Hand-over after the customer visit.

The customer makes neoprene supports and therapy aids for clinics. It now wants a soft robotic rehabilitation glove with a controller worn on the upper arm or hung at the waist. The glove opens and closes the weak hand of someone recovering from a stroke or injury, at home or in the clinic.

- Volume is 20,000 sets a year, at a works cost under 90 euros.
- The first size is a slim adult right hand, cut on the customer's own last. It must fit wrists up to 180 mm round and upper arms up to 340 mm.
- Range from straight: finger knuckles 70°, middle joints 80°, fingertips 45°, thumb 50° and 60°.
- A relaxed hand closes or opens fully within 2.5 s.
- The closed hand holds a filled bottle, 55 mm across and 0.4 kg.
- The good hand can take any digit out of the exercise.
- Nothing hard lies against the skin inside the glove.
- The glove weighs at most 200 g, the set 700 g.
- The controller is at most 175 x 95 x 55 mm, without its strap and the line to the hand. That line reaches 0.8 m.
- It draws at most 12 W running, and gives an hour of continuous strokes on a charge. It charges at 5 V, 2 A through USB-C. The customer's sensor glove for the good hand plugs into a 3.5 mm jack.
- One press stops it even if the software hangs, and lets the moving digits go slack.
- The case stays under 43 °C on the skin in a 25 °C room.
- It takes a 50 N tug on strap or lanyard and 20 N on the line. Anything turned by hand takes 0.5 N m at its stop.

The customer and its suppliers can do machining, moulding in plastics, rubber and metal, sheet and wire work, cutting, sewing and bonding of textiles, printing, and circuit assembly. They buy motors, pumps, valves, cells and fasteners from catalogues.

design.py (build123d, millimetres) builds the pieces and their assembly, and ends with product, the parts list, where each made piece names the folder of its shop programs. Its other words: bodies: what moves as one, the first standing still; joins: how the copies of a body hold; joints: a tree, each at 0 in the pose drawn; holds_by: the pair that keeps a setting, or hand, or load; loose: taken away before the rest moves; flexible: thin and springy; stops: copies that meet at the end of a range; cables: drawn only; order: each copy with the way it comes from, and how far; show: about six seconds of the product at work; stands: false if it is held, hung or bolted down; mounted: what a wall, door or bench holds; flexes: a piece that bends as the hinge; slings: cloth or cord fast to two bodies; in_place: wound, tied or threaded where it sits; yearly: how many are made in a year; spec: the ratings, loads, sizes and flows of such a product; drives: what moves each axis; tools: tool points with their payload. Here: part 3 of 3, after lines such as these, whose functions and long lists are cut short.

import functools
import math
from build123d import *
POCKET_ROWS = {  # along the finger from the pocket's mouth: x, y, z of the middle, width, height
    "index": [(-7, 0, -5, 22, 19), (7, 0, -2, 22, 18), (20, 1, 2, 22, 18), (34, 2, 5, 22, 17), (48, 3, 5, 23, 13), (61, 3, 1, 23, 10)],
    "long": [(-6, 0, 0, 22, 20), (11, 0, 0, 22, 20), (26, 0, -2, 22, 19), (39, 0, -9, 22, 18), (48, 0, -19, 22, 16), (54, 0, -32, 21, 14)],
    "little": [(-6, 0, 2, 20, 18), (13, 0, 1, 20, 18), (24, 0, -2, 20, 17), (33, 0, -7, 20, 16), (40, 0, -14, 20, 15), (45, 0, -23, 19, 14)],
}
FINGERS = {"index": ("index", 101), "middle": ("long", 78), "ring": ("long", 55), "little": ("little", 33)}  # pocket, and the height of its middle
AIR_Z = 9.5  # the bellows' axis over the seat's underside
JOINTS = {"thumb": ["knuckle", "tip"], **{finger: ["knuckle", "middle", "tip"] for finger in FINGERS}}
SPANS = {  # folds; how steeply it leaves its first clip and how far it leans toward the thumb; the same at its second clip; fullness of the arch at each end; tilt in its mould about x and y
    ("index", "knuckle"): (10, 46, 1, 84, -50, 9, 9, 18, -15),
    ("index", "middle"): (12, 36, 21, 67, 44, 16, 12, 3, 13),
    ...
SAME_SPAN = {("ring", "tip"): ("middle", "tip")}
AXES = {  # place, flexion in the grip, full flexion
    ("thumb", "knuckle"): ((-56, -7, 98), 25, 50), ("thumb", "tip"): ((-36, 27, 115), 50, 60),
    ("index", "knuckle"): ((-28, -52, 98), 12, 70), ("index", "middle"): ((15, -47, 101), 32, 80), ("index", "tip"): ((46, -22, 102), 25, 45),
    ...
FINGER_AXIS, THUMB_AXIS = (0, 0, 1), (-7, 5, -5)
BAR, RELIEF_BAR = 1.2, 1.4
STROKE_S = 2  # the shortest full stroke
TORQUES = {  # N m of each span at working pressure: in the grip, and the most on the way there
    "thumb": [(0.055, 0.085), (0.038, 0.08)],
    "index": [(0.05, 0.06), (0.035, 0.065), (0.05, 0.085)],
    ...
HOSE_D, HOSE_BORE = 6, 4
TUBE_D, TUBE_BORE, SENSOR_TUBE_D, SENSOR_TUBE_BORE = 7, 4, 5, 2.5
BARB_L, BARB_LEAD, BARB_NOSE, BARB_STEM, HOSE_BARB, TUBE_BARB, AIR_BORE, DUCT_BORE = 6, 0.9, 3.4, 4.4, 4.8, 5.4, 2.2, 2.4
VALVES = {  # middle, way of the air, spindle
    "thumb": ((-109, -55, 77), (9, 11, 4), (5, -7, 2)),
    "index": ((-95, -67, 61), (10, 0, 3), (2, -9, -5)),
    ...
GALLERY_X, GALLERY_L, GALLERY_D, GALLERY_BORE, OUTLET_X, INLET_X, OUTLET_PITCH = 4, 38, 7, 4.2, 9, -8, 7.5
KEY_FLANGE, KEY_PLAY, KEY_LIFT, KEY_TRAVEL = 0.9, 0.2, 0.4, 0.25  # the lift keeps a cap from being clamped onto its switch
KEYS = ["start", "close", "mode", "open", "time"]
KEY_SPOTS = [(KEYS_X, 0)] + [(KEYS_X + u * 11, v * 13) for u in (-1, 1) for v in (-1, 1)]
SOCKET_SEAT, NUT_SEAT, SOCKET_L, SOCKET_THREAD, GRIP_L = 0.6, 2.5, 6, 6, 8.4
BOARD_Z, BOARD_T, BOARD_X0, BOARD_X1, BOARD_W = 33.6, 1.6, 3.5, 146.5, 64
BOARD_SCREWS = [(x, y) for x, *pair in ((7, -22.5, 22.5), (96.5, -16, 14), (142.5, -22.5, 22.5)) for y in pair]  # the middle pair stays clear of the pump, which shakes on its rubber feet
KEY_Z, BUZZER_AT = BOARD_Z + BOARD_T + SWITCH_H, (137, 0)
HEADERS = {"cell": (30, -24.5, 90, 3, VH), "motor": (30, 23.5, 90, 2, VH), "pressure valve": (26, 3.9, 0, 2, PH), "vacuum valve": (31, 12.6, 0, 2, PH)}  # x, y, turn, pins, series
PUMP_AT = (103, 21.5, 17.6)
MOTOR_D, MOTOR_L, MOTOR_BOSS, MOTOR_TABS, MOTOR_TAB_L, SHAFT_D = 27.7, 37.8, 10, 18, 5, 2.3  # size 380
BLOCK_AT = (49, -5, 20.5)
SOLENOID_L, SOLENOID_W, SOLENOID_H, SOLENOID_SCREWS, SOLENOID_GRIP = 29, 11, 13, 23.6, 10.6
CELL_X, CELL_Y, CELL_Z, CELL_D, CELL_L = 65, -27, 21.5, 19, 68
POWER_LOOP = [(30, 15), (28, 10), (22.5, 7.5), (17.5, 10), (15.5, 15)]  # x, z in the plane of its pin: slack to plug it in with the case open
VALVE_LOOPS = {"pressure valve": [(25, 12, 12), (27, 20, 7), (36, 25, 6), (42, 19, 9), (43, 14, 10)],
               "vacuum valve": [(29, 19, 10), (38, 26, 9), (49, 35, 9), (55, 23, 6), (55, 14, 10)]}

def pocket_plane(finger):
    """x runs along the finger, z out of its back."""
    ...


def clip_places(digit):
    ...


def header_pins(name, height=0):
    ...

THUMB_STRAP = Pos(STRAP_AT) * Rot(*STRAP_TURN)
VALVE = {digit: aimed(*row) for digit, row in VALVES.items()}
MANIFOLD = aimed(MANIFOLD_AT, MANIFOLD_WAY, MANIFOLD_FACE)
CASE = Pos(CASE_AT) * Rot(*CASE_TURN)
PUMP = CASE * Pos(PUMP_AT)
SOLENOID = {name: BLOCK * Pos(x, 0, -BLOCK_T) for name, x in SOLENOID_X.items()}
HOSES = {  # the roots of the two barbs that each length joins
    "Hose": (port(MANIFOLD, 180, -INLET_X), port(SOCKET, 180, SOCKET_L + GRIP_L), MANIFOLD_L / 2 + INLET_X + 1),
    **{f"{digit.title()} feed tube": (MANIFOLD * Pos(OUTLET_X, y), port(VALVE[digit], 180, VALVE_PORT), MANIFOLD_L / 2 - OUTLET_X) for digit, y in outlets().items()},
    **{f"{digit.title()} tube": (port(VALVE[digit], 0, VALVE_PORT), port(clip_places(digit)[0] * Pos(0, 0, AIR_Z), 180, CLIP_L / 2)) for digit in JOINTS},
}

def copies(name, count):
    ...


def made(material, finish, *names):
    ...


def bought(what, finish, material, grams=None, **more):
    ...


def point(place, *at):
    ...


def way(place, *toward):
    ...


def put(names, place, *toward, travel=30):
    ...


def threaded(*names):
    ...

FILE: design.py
def chain(digit):
    """The copies along a digit, from the wrist outward: seat, cover, nipple and cloth at each clip."""
    n = list(JOINTS).index(digit)
    before = sum(len(JOINTS[other]) for other in list(JOINTS)[:n])
    cloths = ["Hand panel-1"] + ([] if digit == "thumb" else [BACKING]) + [POCKETS[digit]]
    return [*[(f"Clip seat-{before + k + 1}", f"Clip cover-{before + k + 1}", f"Joiner-{before - n + k}" if k else f"Inlet nipple-{n + 1}", cloth) for k, cloth in enumerate(cloths)],
            (f"Tip seat-{n + 1}", f"Tip cover-{n + 1}", f"Tip plug-{n + 1}", POCKETS[digit])]


def stitch_of(seat):
    return seat.replace("seat", "stitch")


def bellows(digit, joint):
    same = SAME_SPAN.get((digit, joint))
    return f"{(same or [digit])[0].title()} {joint} bellows-{2 if same else 1}"


def lead(name, pin, colour, loop, end, arriving=(1, 0, 0)):
    """A wire from its plug under the board to its terminal, round a loop that is long enough to plug it in with the case open."""
    _, _, height, wire = HEADERS[name][4]
    points = [header_pins(name, height - 1.5)[pin] + (0, 0, BOARD_Z), *map(Vector, loop), Vector(end)]
    headings = [(0, 0, -1), *[((b - a).normalized() + (c - b).normalized()).normalized() for a, b, c in zip(points, points[1:], points[2:])], arriving]
    return {"d": wire, "finish": f"{colour} plastic", "through": [["hand", point(CASE, *at), way(CASE, *toward)] for at, toward in zip(points, headings)]}


POCKETS = dict(zip(JOINTS, ["Thumb pocket-1", "Index pocket-1", "Long pocket-1", "Long pocket-2", "Little pocket-1"]))
PALMS, SEAMS, ROOT_SEAMS, TACKS = [{digit: pocket.replace("pocket", part) for digit, pocket in POCKETS.items()} for part in ("palm", "seam", "root seam", "tack")]
GIRTH_SEAMS = {**ROOT_SEAMS, "thumb": "Thumb ring seam-1"}
BACKING = "Finger backing-1"
PLUGS = {"Cell plug-1": "Cell header-1", "Motor plug-1": "Motor header-1", "Lead plug-1": "Header-1", "Lead plug-2": "Header-2"}
KEY_CAPS = list(zip(range(1, 6), KEYS, ["Start key-1", "Left key-1", "Right key-1", "Right key-2", "Left key-2"]))
NUMBERED = list(enumerate(JOINTS, 1))
LINKS = [(digit, joint, k) for digit in JOINTS for k, joint in enumerate(JOINTS[digit])]
ORANGE, WHITE, BLACK = "#e8752a", "#e2e0d8 plastic", "#1d1d21 plastic"
TAB_X = PUMP_AT[0] - MOTOR_L - MOTOR_TAB_L


def hand_pose(share):
    """Every joint so far from the grip toward the straight finger."""
    return {f"{digit} {joint}": -share * flexed for (digit, joint), (_, flexed, _) in AXES.items()}


product = {
    "name": "Air-driven rehabilitation glove with arm-worn controller",
    "yearly": 20000,
    "pieces": {
        # The cloth is neoprene with a knit face and lining, the black pieces with a loop face.
        # The glove's panels are die-cut flat and get their shape by sewing
        **made("fabric", "#18181a fabric", "Hand panel", "Wrist strap", "Armband"),
        **made("fabric", "#18181a fabric", "Hook patch", "Wrist hook tape", "Band hook tape"),  # woven nylon hook tape
        **made("fabric", f"{ORANGE} fabric", "Thumb strap", *[f"{kind.title()} {part}" for kind in ("thumb", *POCKET_ROWS) for part in ("pocket", "palm")], "Finger backing"),
        **made("ABS", WHITE, "Clip seat", "Clip cover", "Tip seat", "Tip cover"),
        **made("acetal (POM)", BLACK, "Inlet nipple", "Joiner", "Tip plug", "Valve body", "Band ring"),
        **made("ABS", f"{ORANGE} plastic", "Valve knob"),
        **made("ABS", BLACK, "Valve spindle", "Manifold core", "Manifold plug", "Manifold shell", "Valve block"),
        **made("PC-ABS V0", "#2b2b31 plastic", "Front shell", "Rear shell", "Band keeper", "Start key", "Left key", "Right key"),
        **made("acrylic", "#060608 clear", "Window"),
        **made("rubber EPDM", "black rubber", "Motor sleeve", "Port seal"),
        **made("stainless steel 304", "stainless steel", "Lanyard eye"),
        **made("foam", "dark grey foam", "Foam pad"),
        **made("FR4", "green plastic", "Board"),
        **{name: bought("polyester sewing thread, tex 70", "#b85418 plastic", "fabric")
           for name in ("Box stitch", "Edge seam", "Knuckle seam", "Dart seam", "Thumb ring seam", "Clip stitch", "Tip stitch", *[f"{kind.title()} {seam}" for kind in ("thumb", *POCKET_ROWS) for seam in ("seam", "root seam", "tack")])},
        **{name: bought("polyester sewing thread, tex 70", "#303034 plastic", "fabric") for name in ("Band seam", "Flap seam")},
        # The LDPE of the bellows is the copolymer with 9 % vinyl acetate (EVA, 100 MPa)
        **{name: {**piece, "flexible": True} for name, piece in made("LDPE", "black rubber", *[f"{digit.title()} {joint} bellows" for digit, joint in SPANS]).items()},
        **{name: bought("polyurethane hose 6 x 4, cut to length", "black plastic", "TPU", tube=HOSE_D) for name in HOSES},
        **{name: bought("silicone tube 7 x 4, cut to length", "white rubber", "silicone", tube=TUBE_D) for name in ("Suction tube", "Delivery tube", "Socket tube")},
        "Sensor tube": bought("silicone tube 5 x 2.5, cut to length", "white rubber", "silicone", tube=SENSOR_TUBE_D),
        "O-ring": {"bought": "ORING 4.5x1.5", "material": "rubber NBR"},
        **{name: {"bought": "TAPPING 2.5x8"} for name in ("Case screw", "Keeper screw")},
        **{name: {"bought": "TAPPING 2.2x6.5"} for name in ("Board screw", "Block screw")},
        "Valve screw": {"bought": "TAPPING 2.2x16"},
        "Pump screw": {"bought": "TAPPING 2.5x10"},
        "Socket nut": {"bought": "ISO4035 M6"},

        "Air socket": bought("quick coupling socket, bulkhead M6, barb 4 mm", BLACK, "acetal (POM)", 0.6, threads=[{"male": True, "d": 6, "pitch": 1, "from": [0, 0, 0], "to": [SOCKET_THREAD, 0, 0]}]),
        "Hose plug": bought("quick coupling plug, barb 4 mm", "#9a9490 plastic", "PC", 0.7),
        **{name: bought("diaphragm air pump with DC motor 380, 3.7 V 10 W 5000 rpm, 8 l/min, -0.7 to 1.8 bar", "zinc steel", "steel", grams) for name, grams in (("Pump", 108), ("Pump shaft", 3))},
        "Solenoid valve": bought("3/2 universal solenoid valve 3.7 V 0.8 W, -0.7 to 1.5 bar, 2 mm ports, flange with gasket", "zinc steel", "steel", 18),
        "Relief valve": bought(f"relief valve {RELIEF_BAR} bar, with spigot", "white plastic", "ABS", 1.5),
        "Silencer": bought("porous silencer disc 10 x 2, 80 um", "brass", "sintered bronze"),
        "Cell": bought("lithium-ion cell 18650, 3.7 V 3200 mAh 10 A, with protection board, NTC thermistor and leads", "blue plastic", "steel", 50),
        "Display": bought("LED segment display module 74 x 38, I2C, 3.7 V 0.3 W", "#0c0c0e plastic", "PC", 13),
        "Display segments": bought("LED segment display module 74 x 38, I2C, 3.7 V 0.3 W", "white plastic", "PC", 3),
        **{name: bought("tactile switch 6 x 6 x 4.3, surface mount, 1.6 N", BLACK, "PA6") for name in ("Switch", "Switch button")},
        "Pressure sensor": bought("pressure sensor XGZP6859D, -100 to 200 kPa", BLACK, "PPS-GF40", 0.4),
        "Charging socket": bought("USB-C receptacle, 16 pins, four shell legs", "zinc steel", "steel", 1),
        "Glove jack": bought("3.5 mm jack PJ-320D", BLACK, "PA6", 0.6),
        "Header": bought("JST PH header B2B-PH-SM4-TB, surface mount", "white plastic", "PA6", 0.3),
        "Lead plug": bought("JST PH plug PHR-2", "white plastic", "PA6", 0.2),
        "Cell header": bought("JST VH header B3P-VH, 10 A", "white plastic", "PA6", 0.9),
        "Cell plug": bought("JST VH plug VHR-3N, 10 A", "white plastic", "PA6", 0.9),
        "Motor header": bought("JST VH header B2P-VH, 10 A", "white plastic", "PA6", 0.6),
        "Motor plug": bought("JST VH plug VHR-2N, 10 A", "white plastic", "PA6", 0.6),
        "Bottle": bought("water bottle 0.4 l, filled", "clear", "PET", 400, prop=True),
        "Bottle cap": bought("bottle cap 30 mm", "#2440c4 plastic", "HDPE", 2, prop=True),
    },
    "bodies": {
        "hand": [],
        **{f"{digit} {joint}": [*chain(digit)[k + 1][:3], stitch_of(chain(digit)[k + 1][0]), bellows(digit, joint),
                                *{JOINTS[digit][-2]: [GIRTH_SEAMS[digit]], "tip": [TACKS[digit]]}.get(joint, [])] for digit, joint, k in LINKS},
        **{f"{digit} valve": [f"Valve spindle-{n}", f"Valve knob-{n}", f"Port seal-{n}", f"O-ring-{2 * n - 1}", f"O-ring-{2 * n}"] for n, digit in NUMBERED},
        **{f"{key} key": [cap, f"Switch button-{n}"] for n, key, cap in KEY_CAPS},
        "pump shaft": ["Pump shaft-1"],
        "bottle": ["Bottle-1", "Bottle cap-1"],
    },
    "joins": [
        *[[cloth, "Hand panel-1", "sew"] for cloth in (BACKING, "Knuckle seam-1", "Dart seam-1", "Thumb root seam-1", "Thumb pocket-1", "Thumb strap-1", "Thumb palm-1", "Wrist strap-1")],
        [BACKING, "Knuckle seam-1", "sew"],
        *[[BACKING, POCKETS[finger], "sew"] for finger in FINGERS],  # blind-stitched from the lining
        *[[one[digit], other[digit], "sew"] for digit in JOINTS for one, other in ((POCKETS, PALMS), (SEAMS, POCKETS), (SEAMS, PALMS))],
        *[[part, "Thumb strap-1", "sew"] for part in ("Box stitch-1", "Hook patch-1")],
        *[[thread[digit], part[digit], "sew"] for digit in JOINTS for thread in (GIRTH_SEAMS, TACKS) for part in (POCKETS, PALMS, SEAMS)],
        *[[ROOT_SEAMS["thumb"], part["thumb"], "sew"] for part in (POCKETS, PALMS, SEAMS)],
        *[["Edge seam-1", part, "sew"] for part in ("Hand panel-1", BACKING, ROOT_SEAMS["index"])],
        *[[GIRTH_SEAMS[digit], chain(digit)[-2][0], "sew"] for digit in JOINTS],
        *[[TACKS[digit], f"Tip seat-{n}", "sew"] for n, digit in NUMBERED],
        ["Wrist hook tape-1", "Wrist strap-1", "sew"],
        *[[part, "Armband-1", "sew"] for part in ("Band hook tape-1", "Band seam-1", "Flap seam-1", "Band ring-1")],
        *[[stitch_of(seat), part, "sew"] for digit in JOINTS for seat, _, _, cloth in chain(digit) for part in (seat, cloth)],
        *[join for digit in JOINTS for seat, cover, _, cloth in chain(digit) for join in ([seat, cloth, "sew"], [cover, seat, "snap"])],
        *[[clip[2], bellows(digit, joint), "press"] for digit, joint, k in LINKS for clip in chain(digit)[k:k + 2]],
        *[[barb, f"{digit.title()} tube-1", "press"] for n, digit in NUMBERED for barb in (f"Valve body-{n}", f"Inlet nipple-{n}")],
        *[[barb, f"{digit.title()} feed tube-1", "press"] for n, digit in NUMBERED for barb in (f"Valve body-{n}", "Manifold core-1")],
        *[[f"Valve spindle-{n}", f"Valve knob-{n}", "glue"] for n, _ in NUMBERED],  # solvent cement; the tang carries the torque
        ["Manifold plug-1", "Manifold core-1", "glue"],
        ["Manifold shell-1", "Manifold shell-2", "glue"],
        *[[barb, tube, "press"] for tube, *barbs in (
            ("Hose-1", "Manifold core-1", "Hose plug-1"), ("Socket tube-1", "Valve block-1", "Air socket-1"), ("Sensor tube-1", "Valve block-1", "Pressure sensor-1"),
            ("Suction tube-1", "Valve block-1", "Pump-1"), ("Delivery tube-1", "Valve block-1", "Pump-1")) for barb in barbs],
        ["Silencer-1", "Valve block-1", "glue"],  # round its rim
        ["Relief valve-1", "Valve block-1", "glue"],  # solvent cement
        ["Air socket-1", "Hose plug-1", "press"],  # the coupling latches and has its own O-ring
        ["Window-1", "Front shell-1", "glue"],  # adhesive film
        ["Lanyard eye-1", "Rear shell-1", "glue"],
        *[[part, "Board-1", "solder"] for part in ("Display-1", "Pressure sensor-1", "Charging socket-1", "Glove jack-1", *PLUGS.values(), *copies("Switch", 5))],
        *[[plug, header, "press"] for plug, header in PLUGS.items()],  # sprung contacts and a detent hold them
        ["Foam pad-1", "Board-1", "glue"],
        ["Pump-1", "Motor sleeve-1", "press"],
        ["Bottle-1", "Bottle cap-1", "press"],
    ],
    "joints": [
        *[{"name": f"{digit} {joint}", "type": "hinge", "on": f"{digit} {JOINTS[digit][k - 1]}" if k else "hand", "moves": f"{digit} {joint}", "at": AXES[digit, joint][0],
           "axis": THUMB_AXIS if digit == "thumb" else FINGER_AXIS, "range": [-AXES[digit, joint][1], AXES[digit, joint][2] - AXES[digit, joint][1]], "flexes": bellows(digit, joint)}
          for digit, joint, k in LINKS],
        *[{"name": f"{digit} valve", "type": "hinge", "on": "hand", "moves": f"{digit} valve", "at": VALVES[digit][0], "axis": way(VALVE[digit], 0, 0, 1), "range": [0, 90],
           "holds_by": [f"O-ring-{2 * n}", f"Valve body-{n}"]} for n, digit in NUMBERED],
        # A cap only lies on its button, and takes up its lift alone
        *[{"name": f"{key} key", "type": "slide", "on": "hand", "moves": f"{key} key", "at": point(CASE, *KEY_SPOTS[n - 1], KEY_Z), "axis": way(CASE, 0, 0, -1), "range": [-KEY_LIFT, KEY_TRAVEL],
           "holds_by": [f"Switch-{n}", f"Switch button-{n}"]} for n, key, _ in KEY_CAPS],
        {"name": "pump shaft", "type": "hinge", "on": "hand", "moves": "pump shaft", "at": point(PUMP, 0, 0, 0), "axis": way(PUMP, 1, 0, 0)},
        {"name": "bottle", "type": "slide", "on": "hand", "moves": "bottle", "at": [0, 0, 0], "axis": [0, 0, 1], "range": [0, 130], "loose": True},
    ],
    "stops": [{"joint": f"{digit} valve", "at": at, "between": [f"Valve knob-{n}", f"Valve body-{n}"]} for n, digit in NUMBERED for at in (0, 90)]
    + [{"joint": f"{key} key", "at": -KEY_LIFT, "between": [cap, "Front shell-1"]} for _, key, cap in KEY_CAPS],
    "slings": [*[[part[digit], f"{digit} {JOINTS[digit][-2]}", f"{digit} tip"] for digit in JOINTS for part in (POCKETS, PALMS, SEAMS)],
               [BACKING, "middle knuckle", "middle middle"],  # it folds with the other three fingers in the same way
               ["Edge seam-1", "hand", "index middle"]],
    "drives": [
        # A span's torque falls as its joint bends. Air alone takes the index and middle knuckle to 50 degrees, the ring knuckle to 60, the index's middle joint to 70, and the others to full flexion.
        # At -0.6 bar it opens the grip with 0.03 to 0.06 N m (the thumb's tip with 0.01), and still pulls on the straight digit with 0.01 to 0.05.
        *[{"joint": f"{digit} {joint}", "by": [chain(digit)[k][2], bellows(digit, joint)], "rated": TORQUES[digit][k][0], "peak": TORQUES[digit][k][1], "speed": AXES[digit, joint][2] / STROKE_S}
          for digit, joint, k in LINKS],
        {"joint": "pump shaft", "by": ["Pump-1", "Pump shaft-1"], "rated": 0.013, "peak": 0.025, "speed": 5000 * 6},  # at 2.7 A, and at the 5 A of its current limit
    ],
    # The tips press toward the bottle's axis, on levers of 45 to 50 about the knuckles (thumb 24): 0.7 to 1.8 N a finger and 2.3 N the thumb, 6.5 N in all.
    # The palm presses back with 4 N. At a friction of 0.5 that carries 5 N, against the bottle's 3.9.
    "tools": [{"on": f"Tip seat-{n}", "at": point(clip_places(digit)[-1], 0, 0, -14), "payload_kg": 0.08} for n, digit in NUMBERED],
    # Rails: VBUS, 5 V 2 A from the USB-C socket, feeds the charger. VBAT, 3.7 V from the cell through a slow 4 A fuse, feeds logic and display (0.1 A) and the switch Q4.
    # VDRIVE, behind Q4, feeds pump and valves: 2.9 A at full pressure, 5.2 A at the pump's start.
    # Pump motor, 2.7 A: transistor Q1 (under 8 milliohm with 2.5 V on its gate), header J2 (10 A), two leads of 18 AWG; by the shunt R16 and its amplifier U6 the processor holds its start to 5 A, and shuts it off when it stalls.
    # On a fuller cell the processor pulses Q1, so that the pump gets 3.7 V on average and the set stays within 12 W.
    # Pressure and vacuum valve, 0.22 A each: Q2 and Q3, J3 and J4, two leads each. Cell and its thermistor: BT1 (10 A), three leads of 18 AWG.
    # Display, pressure sensor, keys, buzzer and the mirror glove's jack are soldered to the board. No wire goes to the glove.
    # The pressure valve switches the glove, and the vacuum valve the open air, from the pump's suction to its delivery: one on closes the hand, the other opens it.
    # With both off, glove and open air meet in the suction gallery, which lets pressure out and vacuum in past the pump.
    # The middle key works the latch U4, which turns Q4 off without the processor: the pump stops and both valves drop. The processor can clear the latch, but not set it.
    # The pump stops as soon as the sensor reads the set pressure or vacuum, and its check valves hold the air: 7 W on average at 2 s strokes, which warms the shell by 15 K.
    # The processor rests the pump when the cell's thermistor reads 48 C. The temperature switch U5 over the motor clears the latch at 55 C, with the shell at about 41 C.
    "cables": [
        *[lead("motor", pin, colour, [*[(x, at.Y, z) for x, z in POWER_LOOP], (19, at.Y + 4, 22), (30, 31 + 3 * pin, 23), (42, 28 + 3 * pin, 19 + 5 * side), (TAB_X - 5, PUMP_AT[1] + 0.5, PUMP_AT[2] + side * MOTOR_TABS / 2)],
               (TAB_X, PUMP_AT[1], PUMP_AT[2] + side * MOTOR_TABS / 2)) for pin, (colour, side, at) in enumerate(zip(("red", "black"), (1, -1), header_pins("motor")))],
        *[lead(name, pin, colour, [(at.X, at.Y, 16), *[(x, y, z - 1.5 * pin) for x, y, z in VALVE_LOOPS[name]]],
               (VALVE_LOOPS[name][-1][0], BLOCK_AT[1] + SOLENOID_L / 2, VALVE_LOOPS[name][-1][2] - 1.5 * pin), (0, -1, 0))
          for name in SOLENOID for pin, (colour, at) in enumerate(zip(("red", "black"), header_pins(name)))],
        *[lead("cell", pin, colour, [*[(x, at.Y, z) for x, z in POWER_LOOP], (20, -31.5 + 2 * pin, 22 + 2 * pin), (32, -34, 20 + 2.2 * pin), (50, -32, 19 + 2.2 * pin)],
               (CELL_X, CELL_Y - 3, CELL_Z + 2.2 * (pin - 1))) for pin, (colour, at) in enumerate(zip(("red", "black", "yellow"), header_pins("cell")))],
    ],
    "order": [
        # The glove is sewn first. The seats are tacked on afterwards, on a glove machine whose slim post enters the pockets
        {"put": ["Hand panel-1"]},
        put(BACKING, Rot(0, 0, -60), 1, 0, 0),
        *threaded("Knuckle seam-1", "Edge seam-1", "Dart seam-1"),
        put("Thumb pocket-1", Location(), 0, 1, 0),
        put("Thumb palm-1", Location(), 0, 1, -3),
        *[step for finger in FINGERS for step in (put(POCKETS[finger], pocket_plane(finger).location, 1, 0, 0), put(PALMS[finger], pocket_plane(finger).location, 0, 0, -1, travel=15))],
        *threaded(*SEAMS.values(), *ROOT_SEAMS.values(), GIRTH_SEAMS["thumb"]),
        *[{"put": [strap], "in_place": "wound"} for strap in ("Wrist strap-1", "Wrist hook tape-1")],
        put("Hook patch-1", THUMB_STRAP, 0, 0, 1),
        {"put": ["Thumb strap-1"], "in_place": "wound"},
        *threaded("Box stitch-1"),
        *[step for digit in JOINTS for (seat, *_), place in zip(chain(digit), clip_places(digit)) for step in (put(seat, place, 0, 0, 1, travel=20), *threaded(stitch_of(seat)))],
        *threaded(*TACKS.values()),
        *[put(clip[2], place, 0, 0, 1, travel=20) for digit in JOINTS for clip, place in zip(chain(digit), clip_places(digit))],
        *threaded(*[bellows(digit, joint) for digit, joint, _ in LINKS]),  # like the tubes, they are squeezed shorter and pushed onto their barbs
        *[put(clip[1], place, 0, 0, 1, travel=20) for digit in JOINTS for clip, place in zip(chain(digit), clip_places(digit))],
        *[step for n, digit in NUMBERED for step in (
            {"group": f"{digit} spindle", "steps": [{"put": [f"Valve spindle-{n}"]}, *[put(f"O-ring-{2 * n - k}", VALVE[digit], 0, 0, 1) for k in (1, 0)], put(f"Port seal-{n}", VALVE[digit], 0, -1, 0)]},
            {"group": f"{digit} tap", "steps": [{"put": [f"Valve body-{n}"]}, put(f"@{digit} spindle", VALVE[digit], 0, 0, -1), put(f"Valve knob-{n}", VALVE[digit], 0, 0, 1)]},
            *threaded(f"{digit.title()} tube-1"),
            {"put": [f"@{digit} tap"], "path": [way(VALVE[digit], -BARB_L - 0.5, 0, 0), way(VALVE[digit], -20, -20 * (digit == "little"), 0)]})],
        *threaded("Middle feed tube-1"),
        put("Manifold core-1", MANIFOLD, -1, 0, 0),
        *threaded(*[f"{digit.title()} feed tube-1" for digit in ("index", "ring", "thumb", "little")]),  # one at a time, from the middle outward
        put("Manifold plug-1", MANIFOLD, 0, -1, 0),
        *threaded("Hose-1"),
        put("Manifold shell-1", MANIFOLD, 0, 0, 1),
        put("Manifold shell-2", MANIFOLD, 0, 0, -1, travel=10),
        put("Hose plug-1", CASE, 1, 0, 0),
        {"group": "air unit", "steps": [
            {"put": ["Valve block-1"]},
            *[put(part, CASE, 0, 0, -1) for part in (copies("Solenoid valve", 2), copies("Valve screw", 4))],
            put("Silencer-1", CASE, 0, 0, 1),
            put("Relief valve-1", CASE, -1, 0, 0),
            *[put(tube, CASE, 1, 0, 0) for tube in ("Suction tube-1", "Delivery tube-1")],
            {"group": "pump", "steps": [{"put": ["Pump-1", "Pump shaft-1"]}, put("Motor sleeve-1", CASE, -1, 0, 0, travel=40)]},
            put("@pump", CASE, 1, 0, 0)]},
        {"group": "circuit", "steps": [
            {"put": ["Board-1"]},
            put(["Pressure sensor-1", "Charging socket-1", "Glove jack-1", *PLUGS.values(), "Foam pad-1"], CASE, 0, 0, -1),
            put(["Display-1", "Display segments-1", *copies("Switch", 5), *copies("Switch button", 5)], CASE, 0, 0, 1)]},
        {"group": "front", "steps": [
            {"put": ["Front shell-1"]},
            put("Window-1", CASE, 0, 0, 1),
            *[put(part, CASE, 0, 0, -1, travel=50) for part in (*[cap for *_, cap in KEY_CAPS], "@circuit", copies("Board screw", len(BOARD_SCREWS)), list(PLUGS))]]},
        {"group": "controller", "steps": [
            {"put": ["Rear shell-1"]},
            put("Lanyard eye-1", CASE, 1, 0, 0, travel=12),
            put("Air socket-1", CASE, -1, 0, 0),
            put("Socket nut-1", CASE, 1, 0, 0, travel=12),
            *[put(part, CASE, 0, 0, 1, travel=50) for part in ("@air unit", copies("Block screw", 2), copies("Pump screw", 2), "Cell-1")],
            *threaded("Socket tube-1", "Sensor tube-1"),
            # The four plugs and the sensor's tube go on, and the air circuit is leak-tested, while the front stands open like a lid on the rear shell's hose end
            put("@front", CASE, 0, 0, 1, travel=50),
            *[put(part, CASE, 0, 0, -1, travel=40) for part in (copies("Case screw", 4), "Band keeper-1", copies("Keeper screw", 2))],
            put("Band ring-1", CASE, 0, -1, 0),
            *threaded("Armband-1", "Band hook tape-1", "Band seam-1", "Flap seam-1")]},
        put("@controller", CASE, 1, 0, 0),
        put("Bottle-1", Location(), 0, 0, 1, travel=130),
        put("Bottle cap-1", Location(), 0, 0, 1),
    ],
    "show": [
        {"move": {"start key": KEY_TRAVEL}, "seconds": 0.2},
        {"move": {**hand_pose(0.85), "start key": 0, "pump shaft": 1080}, "seconds": 1.6},
        {"move": {**hand_pose(0), "pump shaft": 2160}, "seconds": 1.6},
        {"move": {**hand_pose(0.85), "pump shaft": 3240}, "seconds": 1.2},
        {"move": {"ring valve": 90, "little valve": 90}, "seconds": 0.7},
        {"move": {**{joint: angle for joint, angle in hand_pose(0).items() if joint.split()[0] not in ("ring", "little")}, "pump shaft": 4320}, "seconds": 1.4},
    ],
    "stands": False,
    "mounted": ["Hand panel-1", "Armband-1"],  # they are worn on hand and arm; the armband closes by hook and loop
    "spec": {
        "grams": 600,
        "volts": 3.7,
        "watts": 12,
        "loads": [
            {"on": "Lanyard eye-1", "newtons": 50, "way": way(CASE, -1, 0, 0)},
            {"on": "Band keeper-1", "newtons": 50, "way": way(CASE, 0, 0, -1)},
            {"on": "Hose plug-1", "newtons": 20, "way": way(CASE, 0, 1, 0)},
            {"joint": "index valve", "newton_metres": 0.5},
            *[{"in": part, "bar": RELIEF_BAR} for part in ("Valve block-1", "Manifold core-1", "Valve body-2")],
        ],
        "flows": [{"of": "air", "bar": BAR, "in": point(MANIFOLD, INLET_X, 0, 0), "out": point(clip_places(digit)[-1], -3, 0, AIR_Z),
                   "open": {f"{digit} valve": 0}, "shut": {f"{digit} valve": 90}, "bore": 1.5} for digit in JOINTS],
    },
}
